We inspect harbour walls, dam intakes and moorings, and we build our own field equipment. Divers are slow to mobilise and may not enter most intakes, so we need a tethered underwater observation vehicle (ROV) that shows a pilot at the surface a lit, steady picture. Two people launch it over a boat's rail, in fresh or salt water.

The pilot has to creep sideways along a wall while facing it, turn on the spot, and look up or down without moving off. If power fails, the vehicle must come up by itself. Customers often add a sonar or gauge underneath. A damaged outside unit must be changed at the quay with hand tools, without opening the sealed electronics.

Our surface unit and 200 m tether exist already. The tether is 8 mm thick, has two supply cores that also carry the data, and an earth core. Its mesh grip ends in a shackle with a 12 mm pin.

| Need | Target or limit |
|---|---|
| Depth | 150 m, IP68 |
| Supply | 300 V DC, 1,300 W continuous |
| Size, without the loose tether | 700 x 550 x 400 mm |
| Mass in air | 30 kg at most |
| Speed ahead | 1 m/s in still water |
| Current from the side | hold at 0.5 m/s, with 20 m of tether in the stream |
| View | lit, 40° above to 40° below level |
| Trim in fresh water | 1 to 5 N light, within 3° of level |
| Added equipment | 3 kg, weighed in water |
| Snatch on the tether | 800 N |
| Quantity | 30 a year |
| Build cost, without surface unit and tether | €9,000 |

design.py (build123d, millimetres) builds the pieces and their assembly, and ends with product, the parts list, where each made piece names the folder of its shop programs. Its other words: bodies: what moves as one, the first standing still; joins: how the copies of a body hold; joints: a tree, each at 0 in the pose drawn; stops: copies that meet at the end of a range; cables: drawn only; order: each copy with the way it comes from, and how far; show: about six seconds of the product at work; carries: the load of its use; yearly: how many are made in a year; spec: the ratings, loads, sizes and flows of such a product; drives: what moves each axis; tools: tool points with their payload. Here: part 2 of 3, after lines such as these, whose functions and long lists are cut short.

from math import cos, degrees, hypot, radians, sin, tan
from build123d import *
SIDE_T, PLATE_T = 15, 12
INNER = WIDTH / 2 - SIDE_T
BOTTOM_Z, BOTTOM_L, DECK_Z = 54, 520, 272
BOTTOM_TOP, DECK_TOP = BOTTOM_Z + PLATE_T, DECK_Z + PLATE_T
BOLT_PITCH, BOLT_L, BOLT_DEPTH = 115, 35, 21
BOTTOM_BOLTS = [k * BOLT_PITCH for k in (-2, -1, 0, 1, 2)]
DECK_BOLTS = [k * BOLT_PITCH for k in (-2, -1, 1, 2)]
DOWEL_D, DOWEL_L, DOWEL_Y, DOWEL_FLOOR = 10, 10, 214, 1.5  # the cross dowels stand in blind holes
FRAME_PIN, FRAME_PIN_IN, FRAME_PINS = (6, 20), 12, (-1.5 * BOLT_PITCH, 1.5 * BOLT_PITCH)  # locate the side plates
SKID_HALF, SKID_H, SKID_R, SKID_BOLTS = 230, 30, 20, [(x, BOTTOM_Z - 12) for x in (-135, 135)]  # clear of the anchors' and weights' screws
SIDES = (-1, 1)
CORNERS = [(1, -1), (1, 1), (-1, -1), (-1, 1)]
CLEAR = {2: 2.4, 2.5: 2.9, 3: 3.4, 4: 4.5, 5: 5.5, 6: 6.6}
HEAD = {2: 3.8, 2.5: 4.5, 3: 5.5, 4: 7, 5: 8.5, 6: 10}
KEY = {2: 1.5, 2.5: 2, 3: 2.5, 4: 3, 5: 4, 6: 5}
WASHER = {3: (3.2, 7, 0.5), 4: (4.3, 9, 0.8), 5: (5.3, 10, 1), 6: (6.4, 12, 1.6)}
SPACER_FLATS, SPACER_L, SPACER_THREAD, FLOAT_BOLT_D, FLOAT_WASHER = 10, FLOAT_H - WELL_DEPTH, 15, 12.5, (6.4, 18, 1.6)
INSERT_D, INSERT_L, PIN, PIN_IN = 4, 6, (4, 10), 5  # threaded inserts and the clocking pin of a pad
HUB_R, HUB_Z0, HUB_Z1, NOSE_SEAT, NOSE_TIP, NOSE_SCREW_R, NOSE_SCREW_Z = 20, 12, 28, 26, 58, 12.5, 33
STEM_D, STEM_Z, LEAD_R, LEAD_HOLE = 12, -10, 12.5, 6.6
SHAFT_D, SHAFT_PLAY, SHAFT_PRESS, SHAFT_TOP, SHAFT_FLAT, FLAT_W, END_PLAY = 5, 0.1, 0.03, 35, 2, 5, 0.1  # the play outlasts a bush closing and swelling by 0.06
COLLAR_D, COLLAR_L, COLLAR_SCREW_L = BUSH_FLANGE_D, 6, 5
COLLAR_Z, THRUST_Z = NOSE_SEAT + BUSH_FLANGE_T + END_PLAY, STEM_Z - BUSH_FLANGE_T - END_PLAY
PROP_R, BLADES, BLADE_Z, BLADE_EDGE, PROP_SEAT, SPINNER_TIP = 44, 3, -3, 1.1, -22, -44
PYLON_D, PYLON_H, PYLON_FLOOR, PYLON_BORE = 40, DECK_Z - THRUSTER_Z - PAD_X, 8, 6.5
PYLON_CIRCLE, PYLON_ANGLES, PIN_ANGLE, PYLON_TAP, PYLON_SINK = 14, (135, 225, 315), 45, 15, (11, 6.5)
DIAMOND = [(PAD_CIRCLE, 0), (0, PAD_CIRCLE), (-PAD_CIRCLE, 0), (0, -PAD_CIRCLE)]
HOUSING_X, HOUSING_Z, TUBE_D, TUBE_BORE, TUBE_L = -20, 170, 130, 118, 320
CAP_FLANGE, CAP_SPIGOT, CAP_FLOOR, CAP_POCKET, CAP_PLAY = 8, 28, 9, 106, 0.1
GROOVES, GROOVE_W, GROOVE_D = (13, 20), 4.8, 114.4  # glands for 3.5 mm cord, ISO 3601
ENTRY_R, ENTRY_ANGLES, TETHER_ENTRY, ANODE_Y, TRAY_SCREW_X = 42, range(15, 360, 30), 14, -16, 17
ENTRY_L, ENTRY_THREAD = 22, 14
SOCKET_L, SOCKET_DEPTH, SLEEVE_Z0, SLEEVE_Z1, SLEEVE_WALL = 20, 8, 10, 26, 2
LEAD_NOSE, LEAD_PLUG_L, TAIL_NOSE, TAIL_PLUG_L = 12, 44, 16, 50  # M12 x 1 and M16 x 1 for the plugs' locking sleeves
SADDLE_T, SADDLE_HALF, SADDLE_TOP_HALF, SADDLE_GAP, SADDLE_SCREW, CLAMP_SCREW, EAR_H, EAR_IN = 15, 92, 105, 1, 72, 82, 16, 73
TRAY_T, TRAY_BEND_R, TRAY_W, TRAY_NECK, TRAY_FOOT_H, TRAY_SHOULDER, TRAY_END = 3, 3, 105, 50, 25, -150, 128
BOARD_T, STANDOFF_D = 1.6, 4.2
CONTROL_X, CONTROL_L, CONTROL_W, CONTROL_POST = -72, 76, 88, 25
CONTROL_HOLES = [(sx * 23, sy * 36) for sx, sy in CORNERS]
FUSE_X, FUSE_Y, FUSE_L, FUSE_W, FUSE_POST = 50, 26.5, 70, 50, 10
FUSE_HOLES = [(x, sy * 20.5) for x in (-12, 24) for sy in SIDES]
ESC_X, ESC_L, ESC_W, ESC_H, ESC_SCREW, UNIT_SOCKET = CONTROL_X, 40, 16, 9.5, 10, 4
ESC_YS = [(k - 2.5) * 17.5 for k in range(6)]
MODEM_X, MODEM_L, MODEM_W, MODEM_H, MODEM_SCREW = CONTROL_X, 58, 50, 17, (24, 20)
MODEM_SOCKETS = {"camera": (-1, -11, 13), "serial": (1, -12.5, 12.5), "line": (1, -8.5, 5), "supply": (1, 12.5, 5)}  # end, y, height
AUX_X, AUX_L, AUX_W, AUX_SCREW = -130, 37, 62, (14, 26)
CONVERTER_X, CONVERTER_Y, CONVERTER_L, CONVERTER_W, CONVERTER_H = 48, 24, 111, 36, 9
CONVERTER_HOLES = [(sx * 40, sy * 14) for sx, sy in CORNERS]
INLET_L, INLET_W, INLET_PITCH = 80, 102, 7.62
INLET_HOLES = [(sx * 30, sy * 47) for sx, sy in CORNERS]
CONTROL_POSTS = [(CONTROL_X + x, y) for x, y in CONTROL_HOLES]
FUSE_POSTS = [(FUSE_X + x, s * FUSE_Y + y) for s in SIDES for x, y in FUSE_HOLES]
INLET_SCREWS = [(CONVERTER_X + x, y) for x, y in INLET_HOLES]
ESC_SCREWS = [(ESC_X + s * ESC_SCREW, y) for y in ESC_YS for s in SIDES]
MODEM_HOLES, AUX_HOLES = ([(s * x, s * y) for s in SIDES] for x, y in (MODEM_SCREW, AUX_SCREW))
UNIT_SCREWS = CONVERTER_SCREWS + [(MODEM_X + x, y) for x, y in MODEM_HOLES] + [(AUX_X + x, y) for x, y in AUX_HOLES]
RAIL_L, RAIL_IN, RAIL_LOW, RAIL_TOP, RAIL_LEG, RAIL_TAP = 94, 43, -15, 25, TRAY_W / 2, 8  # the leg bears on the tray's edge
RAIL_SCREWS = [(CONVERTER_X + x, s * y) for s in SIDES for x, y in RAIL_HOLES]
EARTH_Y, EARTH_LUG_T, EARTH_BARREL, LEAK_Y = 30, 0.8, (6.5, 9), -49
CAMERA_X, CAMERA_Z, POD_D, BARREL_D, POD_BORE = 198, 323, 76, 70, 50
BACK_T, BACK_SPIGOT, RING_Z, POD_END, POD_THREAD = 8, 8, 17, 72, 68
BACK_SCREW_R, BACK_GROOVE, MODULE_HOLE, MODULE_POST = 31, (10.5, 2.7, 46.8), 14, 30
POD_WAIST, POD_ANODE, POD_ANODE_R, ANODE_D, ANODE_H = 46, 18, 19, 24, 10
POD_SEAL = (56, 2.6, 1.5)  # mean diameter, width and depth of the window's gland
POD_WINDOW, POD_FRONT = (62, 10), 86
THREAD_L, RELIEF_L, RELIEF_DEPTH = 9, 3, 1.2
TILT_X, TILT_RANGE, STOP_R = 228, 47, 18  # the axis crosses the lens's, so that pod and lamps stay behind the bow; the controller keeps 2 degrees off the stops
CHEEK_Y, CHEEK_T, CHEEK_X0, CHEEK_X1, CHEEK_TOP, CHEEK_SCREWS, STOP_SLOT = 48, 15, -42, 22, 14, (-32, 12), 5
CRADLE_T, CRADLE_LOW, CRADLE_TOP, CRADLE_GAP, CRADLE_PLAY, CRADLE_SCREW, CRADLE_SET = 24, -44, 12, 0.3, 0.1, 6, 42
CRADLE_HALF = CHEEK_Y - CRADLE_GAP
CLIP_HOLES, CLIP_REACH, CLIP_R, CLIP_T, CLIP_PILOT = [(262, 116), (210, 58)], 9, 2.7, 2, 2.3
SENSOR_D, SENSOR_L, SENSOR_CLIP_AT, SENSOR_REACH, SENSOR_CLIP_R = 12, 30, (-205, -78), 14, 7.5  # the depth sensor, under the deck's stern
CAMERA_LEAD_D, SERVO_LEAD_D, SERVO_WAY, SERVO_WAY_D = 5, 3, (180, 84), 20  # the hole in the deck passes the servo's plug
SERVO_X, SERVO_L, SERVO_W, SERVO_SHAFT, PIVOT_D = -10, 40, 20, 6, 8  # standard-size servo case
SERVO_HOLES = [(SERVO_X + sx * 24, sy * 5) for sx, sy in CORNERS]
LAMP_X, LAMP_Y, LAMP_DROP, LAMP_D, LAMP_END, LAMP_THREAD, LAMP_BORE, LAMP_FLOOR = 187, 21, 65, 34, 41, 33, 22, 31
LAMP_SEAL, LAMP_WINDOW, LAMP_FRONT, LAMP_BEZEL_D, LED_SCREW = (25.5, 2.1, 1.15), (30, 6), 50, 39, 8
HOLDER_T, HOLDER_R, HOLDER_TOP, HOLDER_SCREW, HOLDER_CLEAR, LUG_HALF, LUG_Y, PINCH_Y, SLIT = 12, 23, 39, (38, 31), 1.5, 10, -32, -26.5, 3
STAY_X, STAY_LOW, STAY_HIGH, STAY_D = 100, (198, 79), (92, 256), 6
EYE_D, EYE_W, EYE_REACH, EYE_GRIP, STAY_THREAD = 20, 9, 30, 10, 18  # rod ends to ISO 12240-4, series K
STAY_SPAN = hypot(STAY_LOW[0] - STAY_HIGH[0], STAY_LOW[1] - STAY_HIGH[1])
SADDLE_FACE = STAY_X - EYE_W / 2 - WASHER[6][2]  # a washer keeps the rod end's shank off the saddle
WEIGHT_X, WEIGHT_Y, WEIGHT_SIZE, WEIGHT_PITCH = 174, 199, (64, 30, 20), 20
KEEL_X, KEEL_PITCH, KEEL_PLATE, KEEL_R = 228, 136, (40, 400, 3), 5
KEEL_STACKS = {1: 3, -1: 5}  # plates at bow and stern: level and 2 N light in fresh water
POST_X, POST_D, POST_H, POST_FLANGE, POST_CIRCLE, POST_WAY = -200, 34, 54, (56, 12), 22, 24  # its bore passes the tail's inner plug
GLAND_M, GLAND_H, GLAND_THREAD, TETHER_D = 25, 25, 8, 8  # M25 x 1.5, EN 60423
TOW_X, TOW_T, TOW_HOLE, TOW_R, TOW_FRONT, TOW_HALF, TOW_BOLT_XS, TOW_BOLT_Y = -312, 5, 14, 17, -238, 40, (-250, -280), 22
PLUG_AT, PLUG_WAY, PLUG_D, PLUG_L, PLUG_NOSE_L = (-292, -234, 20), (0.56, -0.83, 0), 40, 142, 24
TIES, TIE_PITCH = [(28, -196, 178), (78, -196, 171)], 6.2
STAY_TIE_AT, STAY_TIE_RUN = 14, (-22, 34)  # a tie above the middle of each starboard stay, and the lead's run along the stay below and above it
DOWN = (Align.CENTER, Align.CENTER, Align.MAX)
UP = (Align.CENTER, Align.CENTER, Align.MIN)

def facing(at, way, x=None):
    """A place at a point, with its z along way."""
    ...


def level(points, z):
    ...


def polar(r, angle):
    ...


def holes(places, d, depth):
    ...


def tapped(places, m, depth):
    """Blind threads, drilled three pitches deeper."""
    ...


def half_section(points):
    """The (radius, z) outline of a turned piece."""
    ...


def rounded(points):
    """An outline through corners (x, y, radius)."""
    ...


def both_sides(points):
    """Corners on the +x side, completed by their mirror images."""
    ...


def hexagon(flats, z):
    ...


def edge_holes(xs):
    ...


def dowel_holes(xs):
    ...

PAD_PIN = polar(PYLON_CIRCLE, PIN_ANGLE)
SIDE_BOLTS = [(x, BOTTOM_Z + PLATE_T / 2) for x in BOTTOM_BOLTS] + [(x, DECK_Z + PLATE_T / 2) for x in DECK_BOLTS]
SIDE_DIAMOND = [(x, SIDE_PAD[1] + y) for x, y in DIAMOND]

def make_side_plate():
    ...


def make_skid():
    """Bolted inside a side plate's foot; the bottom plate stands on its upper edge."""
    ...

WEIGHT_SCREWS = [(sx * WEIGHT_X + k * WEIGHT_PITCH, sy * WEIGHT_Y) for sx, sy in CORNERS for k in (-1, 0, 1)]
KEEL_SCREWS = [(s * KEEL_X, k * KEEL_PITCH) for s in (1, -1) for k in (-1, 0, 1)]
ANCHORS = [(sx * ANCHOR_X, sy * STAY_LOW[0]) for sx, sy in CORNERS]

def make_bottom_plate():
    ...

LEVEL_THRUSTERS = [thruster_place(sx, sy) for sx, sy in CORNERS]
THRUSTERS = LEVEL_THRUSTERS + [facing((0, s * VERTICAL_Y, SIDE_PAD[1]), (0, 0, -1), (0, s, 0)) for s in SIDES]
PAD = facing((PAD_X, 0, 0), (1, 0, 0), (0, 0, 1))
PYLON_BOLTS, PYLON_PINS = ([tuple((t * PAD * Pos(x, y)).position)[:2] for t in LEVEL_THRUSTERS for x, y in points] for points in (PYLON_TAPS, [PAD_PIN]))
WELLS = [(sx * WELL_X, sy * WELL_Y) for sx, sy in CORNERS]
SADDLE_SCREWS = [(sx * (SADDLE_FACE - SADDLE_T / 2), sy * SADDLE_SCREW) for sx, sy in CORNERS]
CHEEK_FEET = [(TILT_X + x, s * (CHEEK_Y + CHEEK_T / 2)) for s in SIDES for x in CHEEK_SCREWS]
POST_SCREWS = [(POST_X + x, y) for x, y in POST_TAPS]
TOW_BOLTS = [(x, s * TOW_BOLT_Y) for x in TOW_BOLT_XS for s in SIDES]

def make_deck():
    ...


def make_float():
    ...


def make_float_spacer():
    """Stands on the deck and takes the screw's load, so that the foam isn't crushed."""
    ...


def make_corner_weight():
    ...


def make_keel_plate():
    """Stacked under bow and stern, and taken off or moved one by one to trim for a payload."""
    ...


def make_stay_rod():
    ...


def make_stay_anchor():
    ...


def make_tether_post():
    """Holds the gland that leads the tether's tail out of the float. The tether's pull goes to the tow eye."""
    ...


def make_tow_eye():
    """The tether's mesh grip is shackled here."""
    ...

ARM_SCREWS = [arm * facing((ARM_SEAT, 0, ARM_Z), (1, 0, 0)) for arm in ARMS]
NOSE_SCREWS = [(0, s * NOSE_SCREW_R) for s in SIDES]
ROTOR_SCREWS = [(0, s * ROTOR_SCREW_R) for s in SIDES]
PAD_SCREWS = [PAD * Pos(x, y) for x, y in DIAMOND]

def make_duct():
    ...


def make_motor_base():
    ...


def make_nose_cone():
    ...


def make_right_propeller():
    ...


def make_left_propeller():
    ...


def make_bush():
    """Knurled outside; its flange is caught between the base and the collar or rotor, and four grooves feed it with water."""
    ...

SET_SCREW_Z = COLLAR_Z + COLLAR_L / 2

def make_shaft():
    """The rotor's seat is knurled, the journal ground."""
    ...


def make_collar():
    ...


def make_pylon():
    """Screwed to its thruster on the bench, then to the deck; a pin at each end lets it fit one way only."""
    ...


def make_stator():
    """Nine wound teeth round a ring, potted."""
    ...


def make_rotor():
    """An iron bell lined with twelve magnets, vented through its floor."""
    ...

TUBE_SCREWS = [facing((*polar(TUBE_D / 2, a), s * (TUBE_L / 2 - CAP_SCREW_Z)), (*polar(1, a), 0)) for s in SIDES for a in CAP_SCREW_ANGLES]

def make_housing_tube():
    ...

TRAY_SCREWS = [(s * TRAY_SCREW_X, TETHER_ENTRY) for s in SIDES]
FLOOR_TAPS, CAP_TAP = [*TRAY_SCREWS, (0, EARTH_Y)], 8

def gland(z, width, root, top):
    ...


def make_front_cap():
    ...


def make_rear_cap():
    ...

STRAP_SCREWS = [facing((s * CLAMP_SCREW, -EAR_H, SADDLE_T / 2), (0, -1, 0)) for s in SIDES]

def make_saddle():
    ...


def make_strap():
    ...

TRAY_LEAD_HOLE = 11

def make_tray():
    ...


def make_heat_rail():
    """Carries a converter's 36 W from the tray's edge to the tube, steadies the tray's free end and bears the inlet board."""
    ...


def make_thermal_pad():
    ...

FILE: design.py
def make_earth_lug():
    reach, height = EARTH_BARREL
    with BuildPart() as lug:
        Cylinder(4, EARTH_LUG_T, align=UP)
        Box(3, reach, EARTH_LUG_T, align=(Align.CENTER, Align.MIN, Align.MIN))
        with Locations((0, reach, 0)):
            Cylinder(1.8, height, align=UP)
        holes([Pos(0, 0, EARTH_LUG_T)], WASHER[4][0], EARTH_LUG_T)
    return lug.part


BOARD_R, BOARD_HOLE = 3, 3.2


def board(length, width, screws):
    with BuildPart() as bare:
        with BuildSketch():
            RectangleRounded(length, width, BOARD_R)
        extrude(amount=BOARD_T)
        holes(level(screws, BOARD_T), BOARD_HOLE, BOARD_T)
    return bare.part


def make_control_board():
    return board(CONTROL_L, CONTROL_W, CONTROL_HOLES)


def make_fuse_board():
    return board(FUSE_L, FUSE_W, FUSE_HOLES)


def make_inlet_board():
    return board(INLET_L, INLET_W, INLET_HOLES)


def module(length, width, height, screws, m):
    """A cased unit that is screwed flat on the tray."""
    with BuildPart() as case:
        Box(length, width, height, align=UP)
        fillet(case.edges().filter_by(Axis.Z), 1.5)
        holes(level(screws, height), CLEAR[m], height)
    return case.part


def keyed_socket(end, y, z, width, height=5.5):
    """A socket in the end face at x = end; one corner is filled, so that its plug fits one way."""
    w, h = width / 2, height / 2
    with BuildSketch(Plane(origin=(end, y, z), x_dir=(0, 1, 0), z_dir=(end, 0, 0))) as mouth:
        Polygon((-w, -h), (w, -h), (w, h - 1), (w - 1, h), (-w, h), align=None)
    extrude(mouth.sketch, amount=-UNIT_SOCKET, mode=Mode.SUBTRACT)


def make_speed_controller():
    with BuildPart() as case:
        add(module(ESC_L, ESC_W, ESC_H, [(s * ESC_SCREW, 0) for s in SIDES], 2.5))
        for s in SIDES:
            keyed_socket(s * ESC_L / 2, 0, ESC_H / 2, ESC_W - 3)
    return case.part


def make_converter():
    return module(CONVERTER_L, CONVERTER_W, CONVERTER_H, CONVERTER_HOLES, 3)


def make_auxiliary_converter():
    return module(AUX_L, AUX_W, CONVERTER_H, AUX_HOLES, 3)


def make_modem():
    """Its screws are sunk to the converters' height, so that all take one length."""
    with BuildPart() as case:
        add(module(MODEM_L, MODEM_W, MODEM_H, MODEM_HOLES, 3))
        holes(level(MODEM_HOLES, MODEM_H), 7, MODEM_H - CONVERTER_H)
        for end, y, z in MODEM_SOCKETS.values():
            keyed_socket(end * MODEM_L / 2, y, z, 10)
    return case.part


def make_leak_probe():
    with BuildPart() as probe:
        Box(14, 6, 4, align=UP)
    return probe.part


def bulkhead(m, flats, length, bore, nose=None):
    """A hexagon-headed fitting with a face gland under its head."""
    with BuildPart() as fitting:
        extrude(hexagon(flats, 0), amount=8)
        Cylinder((nose or m + 3) / 2, length, align=UP)
        Cylinder(m / 2, ENTRY_THREAD, align=DOWN)
        chamfer(fitting.faces().sort_by(Axis.Z)[0].edges(), 0.9)
        chamfer(fitting.faces().sort_by(Axis.Z)[-1].edges(), 1)
        revolve(gland(0, 1.15, m + 0.6, m + 4.6), Axis.Z, mode=Mode.SUBTRACT)
        if bore:
            holes([Pos(0, 0, length)], bore, length + ENTRY_THREAD)
    return fitting.part


def make_penetrator():
    # Screwed in first; the lead is pushed through and gripped by an insert of its own size, 4 or 5. All are drawn with the larger
    return bulkhead(10, 16, ENTRY_L, CAMERA_LEAD_D + 0.2)


def keyed_insert(d):
    """The contacts' carrier of a wet connector, round with a flat, at the socket's mouth."""
    with BuildSketch(Plane.XY.offset(SOCKET_L)) as insert:
        Circle(d / 2)
        with Locations((d / 2 - 1, 0)):
            Rectangle(d, d, align=(Align.MIN, Align.CENTER), mode=Mode.SUBTRACT)
    return insert.sketch


def wet_socket(m, flats, nose):
    """Moulded water-tight round its contacts, so that a cut lead can't flood the housing."""
    with BuildPart() as fitting:
        add(bulkhead(m, flats, SOCKET_L, 0, nose))
        extrude(keyed_insert(nose - 4), amount=-SOCKET_DEPTH, mode=Mode.SUBTRACT)
    return fitting.part


def wet_plug(nose, length):
    """z = 0 is the cap's face. Its locking sleeve turns on it, and is drawn as one with it"""
    r = nose / 2 + SLEEVE_WALL
    with BuildPart() as plug:
        revolve(half_section([(nose / 2, SLEEVE_Z0), (r - 0.5, SLEEVE_Z0), (r, SLEEVE_Z0 + 0.5), (r, SLEEVE_Z1), (r - 1.5, SLEEVE_Z1 + 1), (r - 3.5, length), (0, length),
                              (0, SOCKET_L), (nose / 2, SOCKET_L)]), Axis.Z)
        extrude(keyed_insert(nose - 4.2), amount=0.5 - SOCKET_DEPTH)
    return plug.part


def make_lead_socket():
    return wet_socket(10, 16, LEAD_NOSE)


def make_lead_plug():
    return wet_plug(LEAD_NOSE, LEAD_PLUG_L)


TAIL_SLEEVE = CAP_FLANGE + CAP_FLOOR + TRAY_T + 2


def make_tail_socket():
    with BuildPart() as fitting:
        add(wet_socket(14, 21, TAIL_NOSE))
        Cylinder(TRAY_LEAD_HOLE / 2 - 0.3, TAIL_SLEEVE, align=DOWN)  # a sleeve through the tray's foot
    return fitting.part


def make_tail_plug():
    return wet_plug(TAIL_NOSE, TAIL_PLUG_L)


def make_vent_plug():
    return bulkhead(10, 16, 14, 0)


def make_depth_sensor():
    with BuildPart() as sensor:
        Cylinder(SENSOR_D / 2, SENSOR_L)
        chamfer(sensor.edges().filter_by(GeomType.CIRCLE), 1)
        holes([Pos(0, 0, SENSOR_L / 2)], 5, 3)
    return sensor.part


def button_anode(d, m):
    with BuildPart() as anode:
        Cylinder(d / 2, ANODE_H, align=UP)
        fillet(anode.edges().sort_by(Axis.Z)[-1], 2)
        holes([Pos(0, 0, ANODE_H)], CLEAR[m], ANODE_H)
    return anode.part


def make_anode():
    return button_anode(ANODE_D, 5)


def make_pod_anode():
    return button_anode(POD_ANODE, 4)


# ================================================================ camera and lamps
def threaded_nose(barrel, thread, end):
    """The outside of a body's front end, from its barrel to the window's seat."""
    return [(barrel / 2, end - THREAD_L - RELIEF_L), (thread / 2 - RELIEF_DEPTH, end - THREAD_L - RELIEF_L), (thread / 2 - RELIEF_DEPTH, end - THREAD_L),
            (thread / 2, end - THREAD_L), (thread / 2, end - 1), (thread / 2 - 1, end)]


def face_gland(seal, z):
    d, width, depth = seal
    return gland(z - depth, depth, d - width, d + width)


POD_OUTSIDE = [(POD_D / 2 - 0.5, BACK_T), (POD_D / 2, BACK_T + 0.5), (POD_D / 2, RING_Z - 1), (POD_D / 2 - 1, RING_Z), (BARREL_D / 2, RING_Z), *threaded_nose(BARREL_D, POD_THREAD, POD_END)]
POD_INSIDE = [(POD_WAIST / 2, POD_END), (POD_WAIST / 2, RING_Z + 3), (POD_BORE / 2, RING_Z + 1), (POD_BORE / 2, BACK_T + 1.5), (POD_BORE / 2 + 0.6, BACK_T)]
BACK_SCREWS = [polar(BACK_SCREW_R, a) for a in range(30, 360, 60)]
POD_FEET = [facing((BARREL_D / 2, 0, TILT_X - CAMERA_X + s * CRADLE_SCREW), (1, 0, 0)) for s in SIDES]
BACK_TAP, FOOT_TAP = 9, 6
MODULE_HOLES = [(sx * MODULE_HOLE, sy * MODULE_HOLE) for sx, sy in CORNERS]


def make_camera_body():
    with BuildPart() as body:
        revolve(half_section(POD_OUTSIDE + POD_INSIDE), Axis.Z)
        revolve(face_gland(POD_SEAL, POD_END), Axis.Z, mode=Mode.SUBTRACT)
        tapped([facing((x, y, BACK_T), (0, 0, -1)) for x, y in BACK_SCREWS], 3, BACK_TAP)
        tapped(POD_FEET, 4, FOOT_TAP)
    return body.part


POD_ANODE_SEAT = facing((POD_ANODE_R, 0, 0), (0, 0, -1))
BACK_END, BACK_PILOT, MODULE_TAP = BACK_T + BACK_SPIGOT, (POD_BORE - CAP_PLAY) / 2, 6
BACK_OUTSIDE = [(POD_D / 2 - 1.5, 0), (POD_D / 2, 1.5), (POD_D / 2, BACK_T - 0.5), (POD_D / 2 - 0.5, BACK_T), (BACK_PILOT, BACK_T), (BACK_PILOT, BACK_END - 1), (BACK_PILOT - 0.4, BACK_END)]


def make_camera_back():
    with BuildPart() as back:
        revolve(half_section([(0, 0), *BACK_OUTSIDE, (0, BACK_END)]), Axis.Z)
        revolve(gland(*BACK_GROOVE, POD_BORE), Axis.Z, mode=Mode.SUBTRACT)
        holes([Pos(0, 0, BACK_END)], 10, BACK_END)
        holes(level(BACK_SCREWS, BACK_T), CLEAR[3], BACK_T)
        tapped(level(MODULE_HOLES, BACK_END), 2.5, MODULE_TAP)
        tapped([POD_ANODE_SEAT], 4, CAP_TAP)
    return back.part


def bezel_outline(d, thread, end, window, front, aperture, nose):
    """Outside and inside of a bezel, each from the threaded mouth to the front face."""
    mouth, seat, recess = end - THREAD_L - 2, end + window[1], window[0] / 2 + 0.2
    outside = [(d / 2 - 0.5, mouth), (d / 2, mouth + 0.5), (d / 2, front - nose - 1), (d / 2 - 1, front - nose), (d / 2 - 3, front - nose), (d / 2 - 3, front - 1), (d / 2 - 4, front)]
    inside = [(thread / 2, mouth), (thread / 2, end - 1), (thread / 2 + 0.3, end - 1), (thread / 2 + 0.3, end + RELIEF_L - 1), (recess, end + RELIEF_L - 1), (recess, seat),
              (aperture / 2, seat), (aperture / 2, seat + 1), (aperture / 2 + front - seat - 1, front)]
    return outside, inside


POD_BEZEL = bezel_outline(POD_D, POD_THREAD, POD_END, POD_WINDOW, POD_FRONT, POD_BORE, 6)
LAMP_BEZEL = bezel_outline(LAMP_BEZEL_D, LAMP_THREAD, LAMP_END, LAMP_WINDOW, LAMP_FRONT, LAMP_BORE, 2)


def bezel(outside, inside):
    with BuildPart() as ring:
        revolve(half_section(outside + inside[::-1]), Axis.Z)
    return ring.part


def make_camera_bezel():
    return bezel(*POD_BEZEL)


def make_lamp_bezel():
    return bezel(*LAMP_BEZEL)


WINDOW_CHAMFER = 0.4


def window(d, t):
    with BuildPart() as pane:
        Cylinder(d / 2, t, align=UP)
        chamfer(pane.edges().filter_by(GeomType.CIRCLE), WINDOW_CHAMFER)
    return pane.part


def make_camera_window():
    return window(*POD_WINDOW)


def make_lamp_window():
    return window(*LAMP_WINDOW)


def make_camera_module():
    with BuildPart() as camera:
        Box(32.5, 32.5, BOARD_T, align=UP)
        fillet(camera.edges().filter_by(Axis.Z), 2)
        Box(17, 17, 9, align=UP)
        Cylinder(7, 18, align=UP)
        with Locations((0, 0, 18)):
            Cylinder(10, 6, align=UP)
        Box(14, 8, 6, align=DOWN)  # keyed socket
        holes([Pos(0, 0, 24)], 14, 1)
        holes(level(MODULE_HOLES, BOARD_T), 2.7, BOARD_T)
    return camera.part


def make_module_spacer():
    with BuildPart() as spacer:
        extrude(hexagon(4, 0), amount=MODULE_POST)
        Cylinder(1.25, 5, align=DOWN)
        holes([Pos(0, 0, MODULE_POST)], 2.5, 7)
    return spacer.part


CRADLE_FEET = [facing((0, CRADLE_LOW, CRADLE_T / 2 + s * CRADLE_SCREW), (0, -1, 0)) for s in SIDES]
CRADLE_ENDS = [facing((s * CRADLE_HALF, 0, CRADLE_T / 2), (s, 0, 0)) for s in SIDES]
CRADLE_SET_HOLE = facing((CRADLE_SET, CRADLE_TOP, CRADLE_T / 2), (0, 1, 0))
STOP_PIN = facing((-CRADLE_HALF, -STOP_R, CRADLE_T / 2), (-1, 0, 0))
HOLDER_HOLES = [(s * HOLDER_SCREW[0], HOLDER_SCREW[1]) for s in SIDES]
HOLDER_TAPS = [facing((x, y - LAMP_DROP, 0), (0, 0, -1)) for x, y in HOLDER_HOLES]
CRADLE_EAR, CRADLE_FLOOR, CHEEK_TAP = CRADLE_HALF - BARREL_D / 2, -CRADLE_LOW - BARREL_D / 2, 11


def make_cradle():
    """A U under the pod's barrel; its ears carry the tilt axis, which is x here."""
    with BuildPart() as cradle:
        with BuildSketch():
            add(rounded(both_sides([(CRADLE_HALF, CRADLE_LOW, 4), (CRADLE_HALF, CRADLE_TOP, 1)])))
            with Locations((0, CRADLE_PLAY + CRADLE_TOP)):
                SlotCenterToCenter(2 * CRADLE_TOP, BARREL_D + 2 * CRADLE_PLAY, rotation=90, mode=Mode.SUBTRACT)
        extrude(amount=CRADLE_T)
        holes(CRADLE_FEET, CLEAR[4], CRADLE_FLOOR + 1)
        holes(CRADLE_ENDS[:1], 6, CRADLE_EAR + 1)
        holes(CRADLE_ENDS[1:], SERVO_SHAFT, CRADLE_EAR + 1)
        holes([CRADLE_SET_HOLE], 4, CRADLE_TOP)
        holes([STOP_PIN], PIN[0], PIN_IN)
        tapped(HOLDER_TAPS, 4, CHEEK_TAP)
    return cradle.part


def p_clip(reach, r, bore):
    with BuildPart() as clip:
        with BuildSketch(Plane.XZ):
            Polygon((-4, 0), (reach, 0), (reach, CLIP_T), (-4, CLIP_T), align=None)
            with Locations((reach, r)):
                Circle(r)
                Circle(bore / 2, mode=Mode.SUBTRACT)
        extrude(amount=4, both=True)
        holes([Pos(0, 0, CLIP_T)], CLEAR[3], CLIP_T)
    return clip.part


def make_lead_clip():
    return p_clip(CLIP_REACH, CLIP_R, SERVO_LEAD_D)


def make_sensor_clip():
    return p_clip(SENSOR_REACH, SENSOR_CLIP_R, SENSOR_D)


CHEEK_LOW = DECK_TOP - CAMERA_Z
CHEEK_EDGE_HOLES = [facing((x, CHEEK_LOW, CHEEK_T / 2), (0, -1, 0)) for x in CHEEK_SCREWS]
STOP_SWEEP = TILT_RANGE - degrees((STOP_SLOT - PIN[0]) / 2 / STOP_R)  # to the centres of the slot's round ends


def cheek():
    with BuildPart() as plate:
        extrude(rounded([(CHEEK_X0, CHEEK_LOW, 1), (CHEEK_X1, CHEEK_LOW, 1), (CHEEK_X1, CHEEK_TOP, 4), (CHEEK_X0, CHEEK_TOP, 4)]), amount=CHEEK_T)
        tapped(CHEEK_EDGE_HOLES, 4, CHEEK_TAP)
    return plate.part


def make_servo_cheek():
    with BuildPart() as plate:
        add(cheek())
        with BuildSketch():
            with Locations((SERVO_X, 0)):
                RectangleRounded(SERVO_L + 0.4, SERVO_W + 0.4, 3.2)
        extrude(amount=CHEEK_T, mode=Mode.SUBTRACT)
        holes(level(SERVO_HOLES, CHEEK_T), 3, CHEEK_T)
    return plate.part


def make_pivot_cheek():
    with BuildPart() as plate:
        add(cheek())
        holes([Pos(0, 0, CHEEK_T)], PIVOT_D, CHEEK_T)
        with BuildSketch():  # the cradle's stop pin runs in it
            with BuildLine() as way:
                CenterArc((0, 0), STOP_R, 270 - STOP_SWEEP, 2 * STOP_SWEEP)
            SlotArc(way.edge(), STOP_SLOT)
        extrude(amount=CHEEK_T, mode=Mode.SUBTRACT)
    return plate.part


SERVO_TAB, SERVO_DEPTH, SERVO_NOSE, SERVO_SHAFT_L, SERVO_FLAT = 2.5, 27, 14, 26, 2.5


def make_servo_case():
    """z = 0 is the face of the tabs that bears on the cheek."""
    with BuildPart() as case:
        with BuildSketch(Plane.XY.offset(-SERVO_DEPTH)):
            with Locations((SERVO_X, 0)):
                RectangleRounded(SERVO_L, SERVO_W, 3)
        extrude(amount=SERVO_DEPTH + SERVO_NOSE - 3)
        with Locations((SERVO_X, 0, 0)):
            Box(55, SERVO_W - 2, SERVO_TAB, align=DOWN)
        Cylinder(7, SERVO_NOSE, align=UP)
        holes([Pos(0, 0, SERVO_NOSE)], SERVO_SHAFT, SERVO_NOSE)
        holes(level(SERVO_HOLES, 0), CLEAR[3], SERVO_TAB)
    return case.part


def make_servo_shaft():
    with BuildPart() as shaft:
        Cylinder(SERVO_SHAFT / 2 - 0.02, SERVO_SHAFT_L, align=UP)
        chamfer(shaft.edges().sort_by(Axis.Z)[-1], 0.4)
        with Locations((0, SERVO_FLAT, SERVO_NOSE + 2)):
            Box(SERVO_SHAFT, 2, SERVO_SHAFT_L, align=(Align.CENTER, Align.MIN, Align.MIN), mode=Mode.SUBTRACT)
    return shaft.part


PIVOT_L, PIVOT_THREAD = 16, 11  # ISO 7379


def make_pivot_screw():
    """z = 0 is the shoulder that bears on the cradle."""
    with BuildPart() as screw:
        revolve(half_section([(0, -PIVOT_THREAD), (2.4, -PIVOT_THREAD), (3, 0.6 - PIVOT_THREAD), (3, 0), (PIVOT_D / 2 - 0.03, 0), (PIVOT_D / 2 - 0.03, PIVOT_L), (6.5, PIVOT_L), (6.5, PIVOT_L + 5), (6, PIVOT_L + 5.5), (0, PIVOT_L + 5.5)]), Axis.Z)
        extrude(hexagon(4, PIVOT_L + 5.5), amount=-3.3, mode=Mode.SUBTRACT)
    return screw.part


LAMP_OUTSIDE = [(LAMP_D / 2 - 1, 0), (LAMP_D / 2, 1), *threaded_nose(LAMP_D, LAMP_THREAD, LAMP_END)]
LED_SCREWS = [(s * LED_SCREW, 0) for s in SIDES]
LAMP_WAY, LAMP_TAP, LED_TAP = 6, 16, 6


def make_lamp_body():
    with BuildPart() as body:
        revolve(half_section([(LAMP_WAY / 2, 0), *LAMP_OUTSIDE, (LAMP_BORE / 2, LAMP_END), (LAMP_BORE / 2, LAMP_FLOOR), (LAMP_WAY / 2, LAMP_FLOOR)]), Axis.Z)
        revolve(face_gland(LAMP_SEAL, LAMP_END), Axis.Z, mode=Mode.SUBTRACT)
        tapped([facing((0, 0, 0), (0, 0, -1))], 10, LAMP_TAP)
        tapped(level(LED_SCREWS, LAMP_FLOOR), 2, LED_TAP)
    return body.part


def make_led_module():
    with BuildPart() as led:
        Cylinder(LAMP_BORE / 2 - 0.5, BOARD_T, align=UP)
        Cylinder(5.5, 8, align=UP)
        fillet(led.edges().sort_by(Axis.Z)[-1], 4)
        holes(level(LED_SCREWS, BOARD_T), CLEAR[2], BOARD_T)
    return led.part


LAMP_BORES = [(s * LAMP_Y, 0) for s in SIDES]
PINCHES = [facing((s * (LAMP_Y + LUG_HALF), PINCH_Y, HOLDER_T / 2), (s, 0, 0)) for s in SIDES]


def holder_outline():
    inner, outer, side = LAMP_Y - LUG_HALF, LAMP_Y + LUG_HALF, LAMP_Y + HOLDER_R
    with BuildSketch() as outline:
        add(rounded(both_sides([(inner, 3 - HOLDER_R, 4), (inner, LUG_Y, 1), (outer, LUG_Y, 1), (outer, 2 - HOLDER_R, 4), (side, -9, 12), (side, HOLDER_TOP, 4)])))
        with Locations((0, LAMP_DROP)):
            Circle(POD_D / 2 + HOLDER_CLEAR, mode=Mode.SUBTRACT)
    return outline.sketch


def make_lamp_holder():
    """Screwed to the back of the cradle, with a slit clamp for each lamp."""
    with BuildPart() as holder:
        with BuildSketch():
            add(holder_outline())
            with Locations(*LAMP_BORES):
                Circle(LAMP_D / 2, mode=Mode.SUBTRACT)
                Rectangle(SLIT, 2 * HOLDER_R, align=(Align.CENTER, Align.MAX), mode=Mode.SUBTRACT)
        extrude(amount=HOLDER_T)
        holes(level(HOLDER_HOLES, HOLDER_T), CLEAR[4], HOLDER_T)
        holes(PINCHES, CLEAR[4], LUG_HALF)
        holes(PINCHES, 4, 2 * LUG_HALF)
    return holder.part


# ================================================================ standard parts
def cap_screw(m, length):
    with BuildPart() as screw:
        r, tip = HEAD[m] / 2, 0.1 * m
        revolve(half_section([(0, -length), (m / 2 - tip, -length), (m / 2, tip - length), (m / 2, 0), (r, 0), (r, m - tip), (r - tip, m), (0, m)]), Axis.Z)
        extrude(hexagon(KEY[m], m), amount=-0.55 * m, mode=Mode.SUBTRACT)
    return screw.part


def sunk_screw(m, length):
    with BuildPart() as screw:
        revolve(half_section([(0, -length), (0.4 * m, -length), (m / 2, 0.1 * m - length), (m / 2, -0.62 * m), (1.12 * m, 0), (0, 0)]), Axis.Z)
        extrude(hexagon(KEY[m - 1], 0), amount=-0.44 * m, mode=Mode.SUBTRACT)
    return screw.part


def hexagon_bolt(m, length, flats, head):
    with BuildPart() as bolt:
        extrude(hexagon(flats, 0), amount=head)
        revolve(half_section([(0, -length), (0.4 * m, -length), (m / 2, 0.1 * m - length), (m / 2, 0), (0, 0)]), Axis.Z)
    return bolt.part


def dowel_pin(d, length):
    with BuildPart() as pin:
        Cylinder(d / 2, length, align=UP)
        chamfer(pin.edges().filter_by(GeomType.CIRCLE), 0.1 * d)
    return pin.part


def set_screw(m, length):
    with BuildPart() as screw:
        revolve(half_section([(0, -length), (0.38 * m, -length), (m / 2, 0.12 * m - length), (m / 2, 0), (0, 0)]), Axis.Z)
        extrude(hexagon(m / 2, 0), amount=-m / 2, mode=Mode.SUBTRACT)
    return screw.part


def tapping_screw(length):
    with BuildPart() as screw:
        revolve(half_section([(0, -length), (0.3, -length), (1.45, 2.3 - length), (1.45, 0), (2.75, 0), (2.75, 1.4), (1.8, 2.4), (0, 2.4)]), Axis.Z)
        with Locations((0, 0, 2.4)):
            Box(3, 0.7, 1.3, align=DOWN, mode=Mode.SUBTRACT)
            Box(0.7, 3, 1.3, align=DOWN, mode=Mode.SUBTRACT)
    return screw.part


def ring(bore, d, height, align=UP):
    with BuildPart() as piece:
        Cylinder(d / 2, height, align=align)
        Cylinder(bore / 2, height, align=align, mode=Mode.SUBTRACT)
    return piece.part


def nut(m, flats, height, collar=0):
    with BuildPart() as piece:
        extrude(hexagon(flats, 0), amount=height)
        edge = 0.06 * flats
        revolve(half_section([(0, 0), (flats / 2, 0), (0.6 * flats, edge), (0.6 * flats, height - edge), (flats / 2, height), (0, height)]), Axis.Z, mode=Mode.INTERSECT)
        if collar:
            with Locations((0, 0, height)):
                Cone(0.47 * flats, 0.4 * flats, collar, align=UP)
        holes([Pos(0, 0, height + collar)], m, height + collar)
    return piece.part


def o_ring(bore, cord):
    with BuildPart() as seal:
        Torus((bore + cord) / 2, cord / 2)
    return seal.part


def make_cross_dowel():
    """The origin lies on its thread's axis."""
    foot = DOWEL_FLOOR - PLATE_T / 2
    with BuildPart() as dowel:
        with Locations((0, 0, foot)):
            Cylinder(DOWEL_D / 2 - 0.05, DOWEL_L, align=UP)
        holes([facing((0, DOWEL_D / 2, 0), (0, 1, 0))], 6, DOWEL_D)
        with Locations((0, 0, foot + DOWEL_L)):
            Box(1.2, DOWEL_D, 1.2, align=DOWN, mode=Mode.SUBTRACT)
    return dowel.part


def make_rod_end():
    """The eye lies about x at the origin, the shank points to +z."""
    with BuildPart() as eye:
        Cylinder(EYE_D / 2, 0.75 * EYE_W, rotation=(0, 90, 0))
        Cylinder(5, EYE_W, rotation=(0, 90, 0))
        revolve(half_section([(0, 6), (3.4, 6), (3.4, 11), (5, 14), (5, EYE_REACH), (0, EYE_REACH)]), Axis.Z)
        extrude(Rot(0, 0, 30) * hexagon(11, EYE_REACH), amount=-5)
        holes([facing((EYE_W / 2, 0, 0), (1, 0, 0))], 6.1, EYE_W)
        holes([Pos(0, 0, EYE_REACH)], STAY_D, EYE_GRIP + 4)
    return eye.part


def make_gland():
    """It parts lengthwise and closes round a cable that has its plugs on; drawn as one piece"""
    with BuildPart() as piece:
        r = GLAND_M / 2
        revolve(half_section([(0, -GLAND_THREAD), (r, -GLAND_THREAD), (r, 0), (r - 0.5, 0), (r - 0.5, 7), (r + 1.5, 7), (r + 1.5, GLAND_H - 4), (r - 3, GLAND_H), (0, GLAND_H)]), Axis.Z)
        extrude(hexagon(29, 0), amount=5)
        holes([Pos(0, 0, GLAND_H)], TETHER_D, GLAND_H + GLAND_THREAD)
    return piece.part


def sheath(d, length, taper):
    """A moulding round the tether, tapered at both ends."""
    with BuildPart() as piece:
        r, half = TETHER_D / 2, length / 2
        revolve(half_section([(r, -half), (r + 1.5, -half), (d / 2, taper - half), (d / 2, half - taper), (r + 1.5, half), (r, half)]), Axis.Z)
        fillet(piece.edges().filter_by(GeomType.CIRCLE).group_by(SortBy.RADIUS)[-1], 5)
    return piece.part


def make_tether_plug():
    with BuildPart() as plug:
        r = PLUG_D / 2
        revolve(half_section([(0, 0), (r - 6, 0), (r - 2, 4), (r - 2, 44), (r, 50), (r, 84), (r - 5, 120), (9, PLUG_L), (0, PLUG_L)]), Axis.Z)
        for z in range(92, 120, 8):
            revolve(gland(z, 2, 26, PLUG_D), Axis.Z, mode=Mode.SUBTRACT)
    return plug.part


def make_plug_nose():
    with BuildPart() as nose:
        Cylinder(7.5, PLUG_NOSE_L, align=UP)
        chamfer(nose.edges().sort_by(Axis.Z)[-1], 2)
        holes([Pos(0, 0, PLUG_NOSE_L)], 9, 10)
    return nose.part


def make_cable_tie():
    with BuildPart() as tie:
        with BuildSketch():
            SlotCenterToCenter(TIE_PITCH, 8.4)
            with Locations((0, 6)):
                Rectangle(5, 5)
            SlotCenterToCenter(TIE_PITCH, TIE_PITCH, mode=Mode.SUBTRACT)
        extrude(amount=2.4, both=True)
    return tie.part


# ================================================================ places
FLIP = Rot(180, 0, 0)
SIDE_PLATES = [facing((0, s * INNER, 0), (0, s, 0), (-s, 0, 0)) for s in SIDES]
FRAME_BOLTS = [side * Pos(x, y, SIDE_T) for side in SIDE_PLATES for x, y in SIDE_BOLTS]
SKID_SCREWS = [side * Pos(x, y, SIDE_T) for side in SIDE_PLATES for x, y in SKID_BOLTS]
SKID_INSIDES = [p * Pos(0, 0, -SIDE_T - PLATE_T) * FLIP for p in SKID_SCREWS]
FRAME_PIN_PLACES = [Pos(0, 0, z) * p * Pos(0, 0, -FRAME_PIN_IN) for z in (BOTTOM_Z, DECK_Z) for p in edge_holes(FRAME_PINS)]
KEEL_PLATES = [Pos(s * KEEL_X, 0, BOTTOM_Z - (k + 1) * KEEL_PLATE[2]) for s, count in KEEL_STACKS.items() for k in range(count)]
KEEL_BOLTS = [Pos(x, y, BOTTOM_Z - KEEL_STACKS[x // KEEL_X] * KEEL_PLATE[2]) * FLIP for x, y in KEEL_SCREWS]
HOUSING = facing((HOUSING_X, 0, HOUSING_Z), (1, 0, 0), (0, 1, 0))
REAR_CAP, FRONT_CAP = HOUSING * Pos(0, 0, -TUBE_L / 2), HOUSING * Pos(0, 0, TUBE_L / 2) * Rot(0, 180, 0)
OUTER_FACE = REAR_CAP * Pos(0, 0, -CAP_FLANGE)
PORTS = {a: OUTER_FACE * Pos(*polar(ENTRY_R, a)) * FLIP for a in ENTRY_ANGLES}
VENT_PORT, DEPTH_PORT = 15, 165
TETHER_PORT = OUTER_FACE * Pos(0, TETHER_ENTRY) * FLIP
ANODES = [OUTER_FACE * Pos(0, ANODE_Y) * FLIP, FRONT_CAP * Pos(0, 0, -CAP_FLANGE) * FLIP]
TRAY_TOP, TRAY_UNDER = HOUSING_Z + TRAY_T / 2, HOUSING_Z - TRAY_T / 2
CONTROL_Z, FUSE_Z, INLET_Z = TRAY_UNDER + CONTROL_POST, TRAY_TOP - FUSE_POST, HOUSING_Z + RAIL_TOP
LEAK_PROBE, EARTH = (REAR_CAP * Pos(0, y, CAP_FLOOR) for y in (LEAK_Y, EARTH_Y))
RAILS = [Pos(CONVERTER_X, 0, HOUSING_Z) * Rot(0, 0, 180 * (s < 0)) for s in SIDES]
SADDLES = [facing((x, 0, HOUSING_Z), (1, 0, 0), (0, 1, 0)) for x in (SADDLE_FACE - SADDLE_T, -SADDLE_FACE)]
CAMERA = facing((CAMERA_X, 0, CAMERA_Z), (1, 0, 0), (0, 0, -1))
CRADLE = facing((TILT_X - CRADLE_T / 2, 0, CAMERA_Z), (1, 0, 0), (0, 1, 0))
SERVO = facing((TILT_X, CHEEK_Y + CHEEK_T, CAMERA_Z), (0, -1, 0), (1, 0, 0))
HOLDER = CRADLE * Pos(0, -LAMP_DROP, -HOLDER_T)
LAMP_Z = CAMERA_Z - LAMP_DROP
LAMPS = [facing((LAMP_X, s * LAMP_Y, LAMP_Z), (1, 0, 0), (0, 1, 0)) for s in SIDES]
CLIPS = [facing((x, y, DECK_Z), (0, 0, -1), (0, 1, 0)) for x, y in CLIP_HOLES]
SENSOR_CLIP = facing((*SENSOR_CLIP_AT, DECK_Z), (0, 0, -1), (0, 1, 0))
DEPTH_SENSOR = facing((SENSOR_CLIP * Pos(SENSOR_REACH, 0, SENSOR_CLIP_R)).position, (1, 0, 0))
SOCKETS = [port for a, port in PORTS.items() if a not in (VENT_PORT, DEPTH_PORT)]
GLANDS = [p * FLIP for p in (CAMERA, *LAMPS)]
ENTRY_SEALS = SOCKETS + GLANDS + [PORTS[VENT_PORT], PORTS[DEPTH_PORT]]
STAYS = [facing((sx * STAY_X, sy * (STAY_LOW[0] + STAY_HIGH[0]) / 2, (STAY_LOW[1] + STAY_HIGH[1]) / 2), (0, sy * (STAY_HIGH[0] - STAY_LOW[0]), STAY_HIGH[1] - STAY_LOW[1]), (1, 0, 0)) for sx, sy in CORNERS]
EYES = [stay * turn * Pos(0, 0, -STAY_SPAN / 2) for stay in STAYS for turn in (Rot(0, 0, 0), FLIP)]
ANCHOR_SCREWS, STAY_SCREWS = ([facing((sx * (STAY_X + k * EYE_W / 2), sy * y, z), (sx * k, 0, 0)) for sx, sy in CORNERS] for k, (y, z) in ((-1, STAY_LOW), (1, STAY_HIGH)))
RIGHT_HANDED, LEFT_HANDED = (0, 3, 4), (1, 2, 5)
W3, W4, W5, W6 = (WASHER[m][2] for m in (3, 4, 5, 6))
TIE_WAY = (Vector(TIES[1]) - Vector(TIES[0])).normalized()
TIE_UP = TIE_WAY.cross(Vector(0, 1, 0))

STAY_TIES = [stay * Rot(0, 0, 180 * (sx > 0)) * Pos(TIE_PITCH - STAY_D / 2, 0, STAY_TIE_AT) for stay, (sx, sy) in zip(STAYS, CORNERS) if sy < 0]

if __name__ == "__main__":
    side_plate, cross_dowel, frame_screw, washer = make_side_plate(), make_cross_dowel(), cap_screw(6, BOLT_L), ring(*WASHER[6])
    float_spacer, spacer_screw, float_washer, float_screw = make_float_spacer(), cap_screw(6, 25), ring(*FLOAT_WASHER), cap_screw(6, 12)
    corner_weight, weight_screw, small_washer, saddle_screw = make_corner_weight(), cap_screw(5, 35), ring(*WASHER[5]), cap_screw(6, 30)
    keel_plate, keel_bolt, frame_pin, pin, tow_screw = make_keel_plate(), hexagon_bolt(6, 40, 10, 4), dowel_pin(*FRAME_PIN), dowel_pin(*PIN), sunk_screw(6, 25)
    stay_rod, rod_end, jam_nut, stay_screw = make_stay_rod(), make_rod_end(), nut(6, 10, 3), cap_screw(6, 25)
    skid, skid_screw = make_skid(), cap_screw(6, 40)
    anchor, anchor_screw, lock_nut = make_stay_anchor(), cap_screw(6, 20), nut(6, 10, 5.2, 1.8)
    duct, base, cone, bush, shaft, collar, pylon = make_duct(), make_motor_base(), make_nose_cone(), make_bush(), make_shaft(), make_collar(), make_pylon()
    stator, rotor, right_propeller, left_propeller = make_stator(), make_rotor(), make_right_propeller(), make_left_propeller()
    collar_screw, hub_screw, nose_screw, arm_screw = set_screw(3, COLLAR_SCREW_L), cap_screw(3, 8), tapping_screw(13), tapping_screw(9.5)
    pylon_screw, pylon_bolt, pad_screw, pad_washer = cap_screw(3, 14), cap_screw(5, 20), cap_screw(3, 22), ring(*WASHER[3])
    insert, lead_socket, lead_plug, post_screw = ring(3, INSERT_D, INSERT_L, DOWN), make_lead_socket(), make_lead_plug(), cap_screw(5, 25)
    saddle, strap, cap_seal, tube_screw, anode, anode_screw = make_saddle(), make_strap(), o_ring(114, 3.5), sunk_screw(4, 10), make_anode(), cap_screw(5, 16)
    penetrator, entry_seal, tray_screw = make_penetrator(), o_ring(11, 1.5), cap_screw(4, 10)
    long_post, short_post, board_screw, fuse_board = ring(3, STANDOFF_D, CONTROL_POST), ring(3, STANDOFF_D, FUSE_POST), cap_screw(3, 8), make_fuse_board()
    controller, controller_screw, converter, unit_screw = make_speed_controller(), cap_screw(2.5, 12), make_converter(), cap_screw(3, 12)
    heat_rail, thermal_pad, rail_screw = make_heat_rail(), make_thermal_pad(), cap_screw(3, 8)
    back_screw, spacer, module_screw, pod_screw = cap_screw(3, 16), make_module_spacer(), cap_screw(2.5, 6), cap_screw(4, 14)
    servo_screw, pinch_screw, head_screw, head_washer = cap_screw(3, 16), cap_screw(4, 20), cap_screw(4, 22), ring(*WASHER[4])
    lamp_body, lamp_bezel, lamp_window, lamp_seal = make_lamp_body(), make_lamp_bezel(), make_lamp_window(), o_ring(24, 1.5)
    led, led_screw, cable_tie, lead_clip = make_led_module(), cap_screw(2, 6), make_cable_tie(), make_lead_clip()
    assembly = Compound(children=[
        Pos(0, 0, BOTTOM_Z) * make_bottom_plate(),  # Bottom plate-1
        *[p * side_plate for p in SIDE_PLATES],  # Side plate
        Pos(0, 0, DECK_Z) * make_deck(),  # Deck-1
        *[p * cross_dowel for p in level(dowel_holes(BOTTOM_BOLTS), BOTTOM_Z + PLATE_T / 2) + level(dowel_holes(DECK_BOLTS), DECK_Z + PLATE_T / 2)],  # Cross dowel
        *[p * frame_pin for p in FRAME_PIN_PLACES],  # Frame pin
        *[p * washer for p in FRAME_BOLTS],  # Frame washer
        *[p * Pos(0, 0, W6) * frame_screw for p in FRAME_BOLTS],  # Frame screw
        *[p * Pos(0, 0, -PLATE_T) * skid for p in SIDE_PLATES],  # Skid
        *[p * washer for p in SKID_SCREWS + SKID_INSIDES],  # Skid washer
        *[p * Pos(0, 0, W6) * skid_screw for p in SKID_SCREWS],  # Skid screw
        *[p * Pos(0, 0, W6) * lock_nut for p in SKID_INSIDES],  # Skid nut
        Pos(0, 0, DECK_TOP) * make_float(),  # Float-1
        *[p * float_spacer for p in level(WELLS, DECK_TOP)],  # Float spacer
        *[p * FLIP * washer for p in level(WELLS, DECK_Z)],  # Spacer washer
        *[p * FLIP * spacer_screw for p in level(WELLS, DECK_Z - W6)],  # Spacer screw
        *[p * float_washer for p in level(WELLS, DECK_TOP + SPACER_L)],  # Float washer
        *[p * float_screw for p in level(WELLS, DECK_TOP + SPACER_L + FLOAT_WASHER[2])],  # Float screw
        *[Pos(sx * WEIGHT_X, sy * WEIGHT_Y, BOTTOM_TOP) * corner_weight for sx, sy in CORNERS],  # Corner weight
        *[p * FLIP * small_washer for p in level(WEIGHT_SCREWS, BOTTOM_Z)],  # Weight washer
        *[p * FLIP * weight_screw for p in level(WEIGHT_SCREWS, BOTTOM_Z - W5)],  # Weight screw
        *[p * keel_plate for p in KEEL_PLATES],  # Keel plate
        *[p * keel_bolt for p in KEEL_BOLTS],  # Keel bolt
        *[p * washer for p in level(KEEL_SCREWS, BOTTOM_TOP)],  # Keel washer
        *[p * lock_nut for p in level(KEEL_SCREWS, BOTTOM_TOP + W6)],  # Keel nut
        *[Pos(x, y, BOTTOM_TOP) * Rot(0, 0, 180 * (x < 0)) * anchor for x, y in ANCHORS],  # Stay anchor
        *[p * FLIP * washer for p in level(ANCHORS, BOTTOM_Z)],  # Anchor washer
        *[p * FLIP * lock_nut for p in level(ANCHORS, BOTTOM_Z - W6)],  # Anchor nut
        *[p * stay_rod for p in STAYS],  # Stay rod
        *[p * rod_end for p in EYES],  # Rod end
        *[p * Pos(0, 0, EYE_REACH) * jam_nut for p in EYES],  # Jam nut
        *[p * Pos(0, 0, -EYE_W - W6) * washer for p in STAY_SCREWS],  # Stay washer
        *[p * stay_screw for p in STAY_SCREWS],  # Stay screw
        *[p * anchor_screw for p in ANCHOR_SCREWS],  # Anchor screw
        *[t * duct for t in THRUSTERS],  # Duct
        *[t * p * insert for t in THRUSTERS for p in PAD_SCREWS],  # Pad insert
        *[t * PAD * Pos(*PAD_PIN, -PIN_IN) * pin for t in THRUSTERS],  # Pad pin
        *[t * base for t in THRUSTERS],  # Motor base
        *[t * p * arm_screw for t in THRUSTERS for p in ARM_SCREWS],  # Arm screw
        *[t * p * bush for t in THRUSTERS for p in (Pos(0, 0, NOSE_SEAT), Pos(0, 0, STEM_Z) * FLIP)],  # Bush
        *[t * stator for t in THRUSTERS],  # Stator
        *[t * rotor for t in THRUSTERS],  # Rotor
        *[t * shaft for t in THRUSTERS],  # Shaft
        *[t * Pos(0, 0, COLLAR_Z) * collar for t in THRUSTERS],  # Collar
        *[t * facing((SHAFT_FLAT + COLLAR_SCREW_L, 0, SET_SCREW_Z), (1, 0, 0)) * collar_screw for t in THRUSTERS],  # Collar screw
        *[THRUSTERS[k] * right_propeller for k in RIGHT_HANDED],  # Right propeller
        *[THRUSTERS[k] * left_propeller for k in LEFT_HANDED],  # Left propeller
        *[t * p * FLIP * hub_screw for t in THRUSTERS for p in level(ROTOR_SCREWS, PROP_SEAT)],  # Hub screw
        *[t * cone for t in THRUSTERS],  # Nose cone
        *[t * p * nose_screw for t in THRUSTERS for p in level(NOSE_SCREWS, NOSE_SCREW_Z)],  # Nose screw
        *[t * PAD * pylon for t in LEVEL_THRUSTERS],  # Pylon
        *[t * PAD * p * pylon_screw for t in LEVEL_THRUSTERS for p in level(DIAMOND, PYLON_FLOOR)],  # Pylon screw
        *[t * PAD * Pos(*PAD_PIN, PYLON_H - PIN_IN) * pin for t in LEVEL_THRUSTERS],  # Pylon pin
        *[p * small_washer for p in level(PYLON_BOLTS, DECK_TOP - PYLON_SINK[1])],  # Pylon washer
        *[p * pylon_bolt for p in level(PYLON_BOLTS, DECK_TOP - PYLON_SINK[1] + W5)],  # Pylon bolt
        *[side * p * pad_washer for side in SIDE_PLATES for p in level(SIDE_DIAMOND, SIDE_T)],  # Pad washer
        *[side * p * pad_screw for side in SIDE_PLATES for p in level(SIDE_DIAMOND, SIDE_T + W3)],  # Pad screw
        *[p * saddle for p in SADDLES],  # Saddle
        *[p * washer for p in level(SADDLE_SCREWS, DECK_TOP)],  # Saddle washer
        *[p * saddle_screw for p in level(SADDLE_SCREWS, DECK_TOP + W6)],  # Saddle screw
        *[p * strap for p in SADDLES],  # Strap
        *[s * p * saddle_screw for s in SADDLES for p in STRAP_SCREWS],  # Strap screw
        HOUSING * make_housing_tube(),  # Housing tube-1
        REAR_CAP * make_rear_cap(),  # Rear cap-1
        FRONT_CAP * make_front_cap(),  # Front cap-1
        *[cap * Pos(0, 0, z + GROOVE_W / 2) * cap_seal for cap in (REAR_CAP, FRONT_CAP) for z in GROOVES],  # Cap seal
        *[HOUSING * p * tube_screw for p in TUBE_SCREWS],  # Tube screw
        *[p * anode for p in ANODES],  # Anode
        *[p * Pos(0, 0, ANODE_H) * anode_screw for p in ANODES],  # Anode screw
        *[p * lead_socket for p in [*SOCKETS, PORTS[DEPTH_PORT]]],  # Lead socket
        *[p * lead_plug for p in [*SOCKETS, PORTS[DEPTH_PORT]]],  # Lead plug
        *[p * penetrator for p in GLANDS],  # Penetrator
        *[p * Pos(0, 0, 0.575) * entry_seal for p in ENTRY_SEALS],  # Entry seal
        PORTS[VENT_PORT] * make_vent_plug(),  # Vent plug-1
        DEPTH_SENSOR * make_depth_sensor(),  # Depth sensor-1
        SENSOR_CLIP * make_sensor_clip(),  # Sensor clip-1
        TETHER_PORT * make_tail_socket(),  # Tail socket-1
        TETHER_PORT * make_tail_plug(),  # Tail plug-1
        TETHER_PORT * Pos(0, 0, 0.575) * o_ring(15, 1.5),  # Tether seal-1
        LEAK_PROBE * make_leak_probe(),  # Leak probe-1
        EARTH * make_earth_lug(),  # Earth lug-1
        EARTH * Pos(0, 0, EARTH_LUG_T) * cap_screw(4, 6),  # Earth screw-1
        Pos(0, 0, HOUSING_Z) * make_tray(),  # Tray-1
        *[REAR_CAP * p * tray_screw for p in level(TRAY_SCREWS, CAP_FLOOR + TRAY_T)],  # Tray screw
        *[p * long_post for p in level(CONTROL_POSTS, TRAY_UNDER)],  # Long standoff
        *[p * FLIP * short_post for p in level(FUSE_POSTS, TRAY_TOP)],  # Short standoff
        *[p * heat_rail for p in RAILS],  # Heat rail
        *[p * thermal_pad for p in RAILS],  # Thermal pad
        *[p * FLIP * rail_screw for p in level(RAIL_SCREWS, TRAY_UNDER)],  # Rail screw
        Pos(CONTROL_X, 0, CONTROL_Z) * make_control_board(),  # Control board-1
        *[Pos(FUSE_X, s * FUSE_Y, FUSE_Z) * FLIP * fuse_board for s in SIDES],  # Fuse board
        Pos(CONVERTER_X, 0, INLET_Z) * make_inlet_board(),  # Inlet board-1
        *[p * board_screw for p in level(CONTROL_POSTS, CONTROL_Z + BOARD_T) + [q * FLIP for q in level(FUSE_POSTS, FUSE_Z - BOARD_T)] + level(INLET_SCREWS, INLET_Z + BOARD_T)],  # Board screw
        *[Pos(ESC_X, y, TRAY_UNDER) * FLIP * controller for y in ESC_YS],  # Speed controller
        *[p * FLIP * controller_screw for p in level(ESC_SCREWS, TRAY_UNDER - ESC_H)],  # Controller screw
        *[Pos(CONVERTER_X, s * CONVERTER_Y, TRAY_TOP) * converter for s in SIDES],  # Converter
        Pos(MODEM_X, 0, TRAY_TOP) * make_modem(),  # Modem-1
        Pos(AUX_X, 0, TRAY_TOP) * make_auxiliary_converter(),  # Auxiliary converter-1
        *[p * unit_screw for p in level(UNIT_SCREWS, TRAY_TOP + CONVERTER_H)],  # Unit screw
        CAMERA * make_camera_body(),  # Camera body-1
        CAMERA * make_camera_back(),  # Camera back-1
        CAMERA * Pos(0, 0, BACK_GROOVE[0] + BACK_GROOVE[1] / 2) * o_ring(46, 2),  # Back seal-1
        *[CAMERA * p * FLIP * back_screw for p in level(BACK_SCREWS, 0)],  # Back screw
        CAMERA * POD_ANODE_SEAT * make_pod_anode(),  # Pod anode-1
        CAMERA * POD_ANODE_SEAT * Pos(0, 0, ANODE_H) * cap_screw(4, 16),  # Pod anode screw-1
        *[CAMERA * p * spacer for p in level(MODULE_HOLES, BACK_END)],  # Module spacer
        CAMERA * Pos(0, 0, BACK_END + MODULE_POST) * make_camera_module(),  # Camera module-1
        *[CAMERA * p * module_screw for p in level(MODULE_HOLES, BACK_END + MODULE_POST + BOARD_T)],  # Module screw
        CAMERA * Pos(0, 0, POD_END - POD_SEAL[2] / 2) * o_ring(54, 2),  # Window seal-1
        CAMERA * Pos(0, 0, POD_END) * make_camera_window(),  # Camera window-1
        CAMERA * make_camera_bezel(),  # Camera bezel-1
        CRADLE * make_cradle(),  # Cradle-1
        *[CRADLE * p * pod_screw for p in CRADLE_FEET],  # Pod screw
        CRADLE * CRADLE_SET_HOLE * Pos(0, 0, SERVO_FLAT + 8 - CRADLE_TOP) * set_screw(4, 8),  # Cradle screw-1
        CRADLE * CRADLE_ENDS[0] * make_pivot_screw(),  # Pivot screw-1
        CRADLE * STOP_PIN * Pos(0, 0, -PIN_IN) * pin,  # Stop pin-1
        *[p * lead_clip for p in CLIPS],  # Lead clip
        *[p * Pos(0, 0, CLIP_T) * arm_screw for p in [*CLIPS, SENSOR_CLIP]],  # Clip screw
        SERVO * make_servo_cheek(),  # Servo cheek-1
        SERVO * Pos(0, 0, 2 * CHEEK_Y + CHEEK_T) * make_pivot_cheek(),  # Pivot cheek-1
        *[p * FLIP * head_washer for p in level(CHEEK_FEET, DECK_Z)],  # Cheek washer
        *[p * FLIP * head_screw for p in level(CHEEK_FEET, DECK_Z - W4)],  # Cheek screw
        SERVO * make_servo_case(),  # Tilt servo-1
        SERVO * make_servo_shaft(),  # Servo shaft-1
        *[SERVO * p * FLIP * servo_screw for p in level(SERVO_HOLES, -SERVO_TAB)],  # Servo screw
        *[p * lamp_body for p in LAMPS],  # Lamp body
        *[p * Pos(0, 0, LAMP_FLOOR) * led for p in LAMPS],  # LED module
        *[lamp * p * led_screw for lamp in LAMPS for p in level(LED_SCREWS, LAMP_FLOOR + BOARD_T)],  # LED screw
        *[p * Pos(0, 0, LAMP_END - LAMP_SEAL[2] / 2) * lamp_seal for p in LAMPS],  # Lamp seal
        *[p * Pos(0, 0, LAMP_END) * lamp_window for p in LAMPS],  # Lamp window
        *[p * lamp_bezel for p in LAMPS],  # Lamp bezel
        HOLDER * make_lamp_holder(),  # Lamp holder-1
        *[HOLDER * p * pinch_screw for p in PINCHES],  # Pinch screw
        *[HOLDER * p * FLIP * head_washer for p in level(HOLDER_HOLES, 0)],  # Holder washer
        *[HOLDER * p * FLIP * head_screw for p in level(HOLDER_HOLES, -W4)],  # Holder screw
        Pos(0, 0, DECK_Z - TOW_T) * make_tow_eye(),  # Tow eye-1
        *[p * tow_screw for p in level(TOW_BOLTS, DECK_TOP)],  # Tow screw
        *[p * FLIP * lock_nut for p in level(TOW_BOLTS, DECK_Z - TOW_T)],  # Tow nut
        Pos(POST_X, 0, DECK_TOP) * make_tether_post(),  # Tether post-1
        *[p * FLIP * small_washer for p in level(POST_SCREWS, DECK_Z)],  # Post washer
        *[p * FLIP * post_screw for p in level(POST_SCREWS, DECK_Z - W5)],  # Post screw
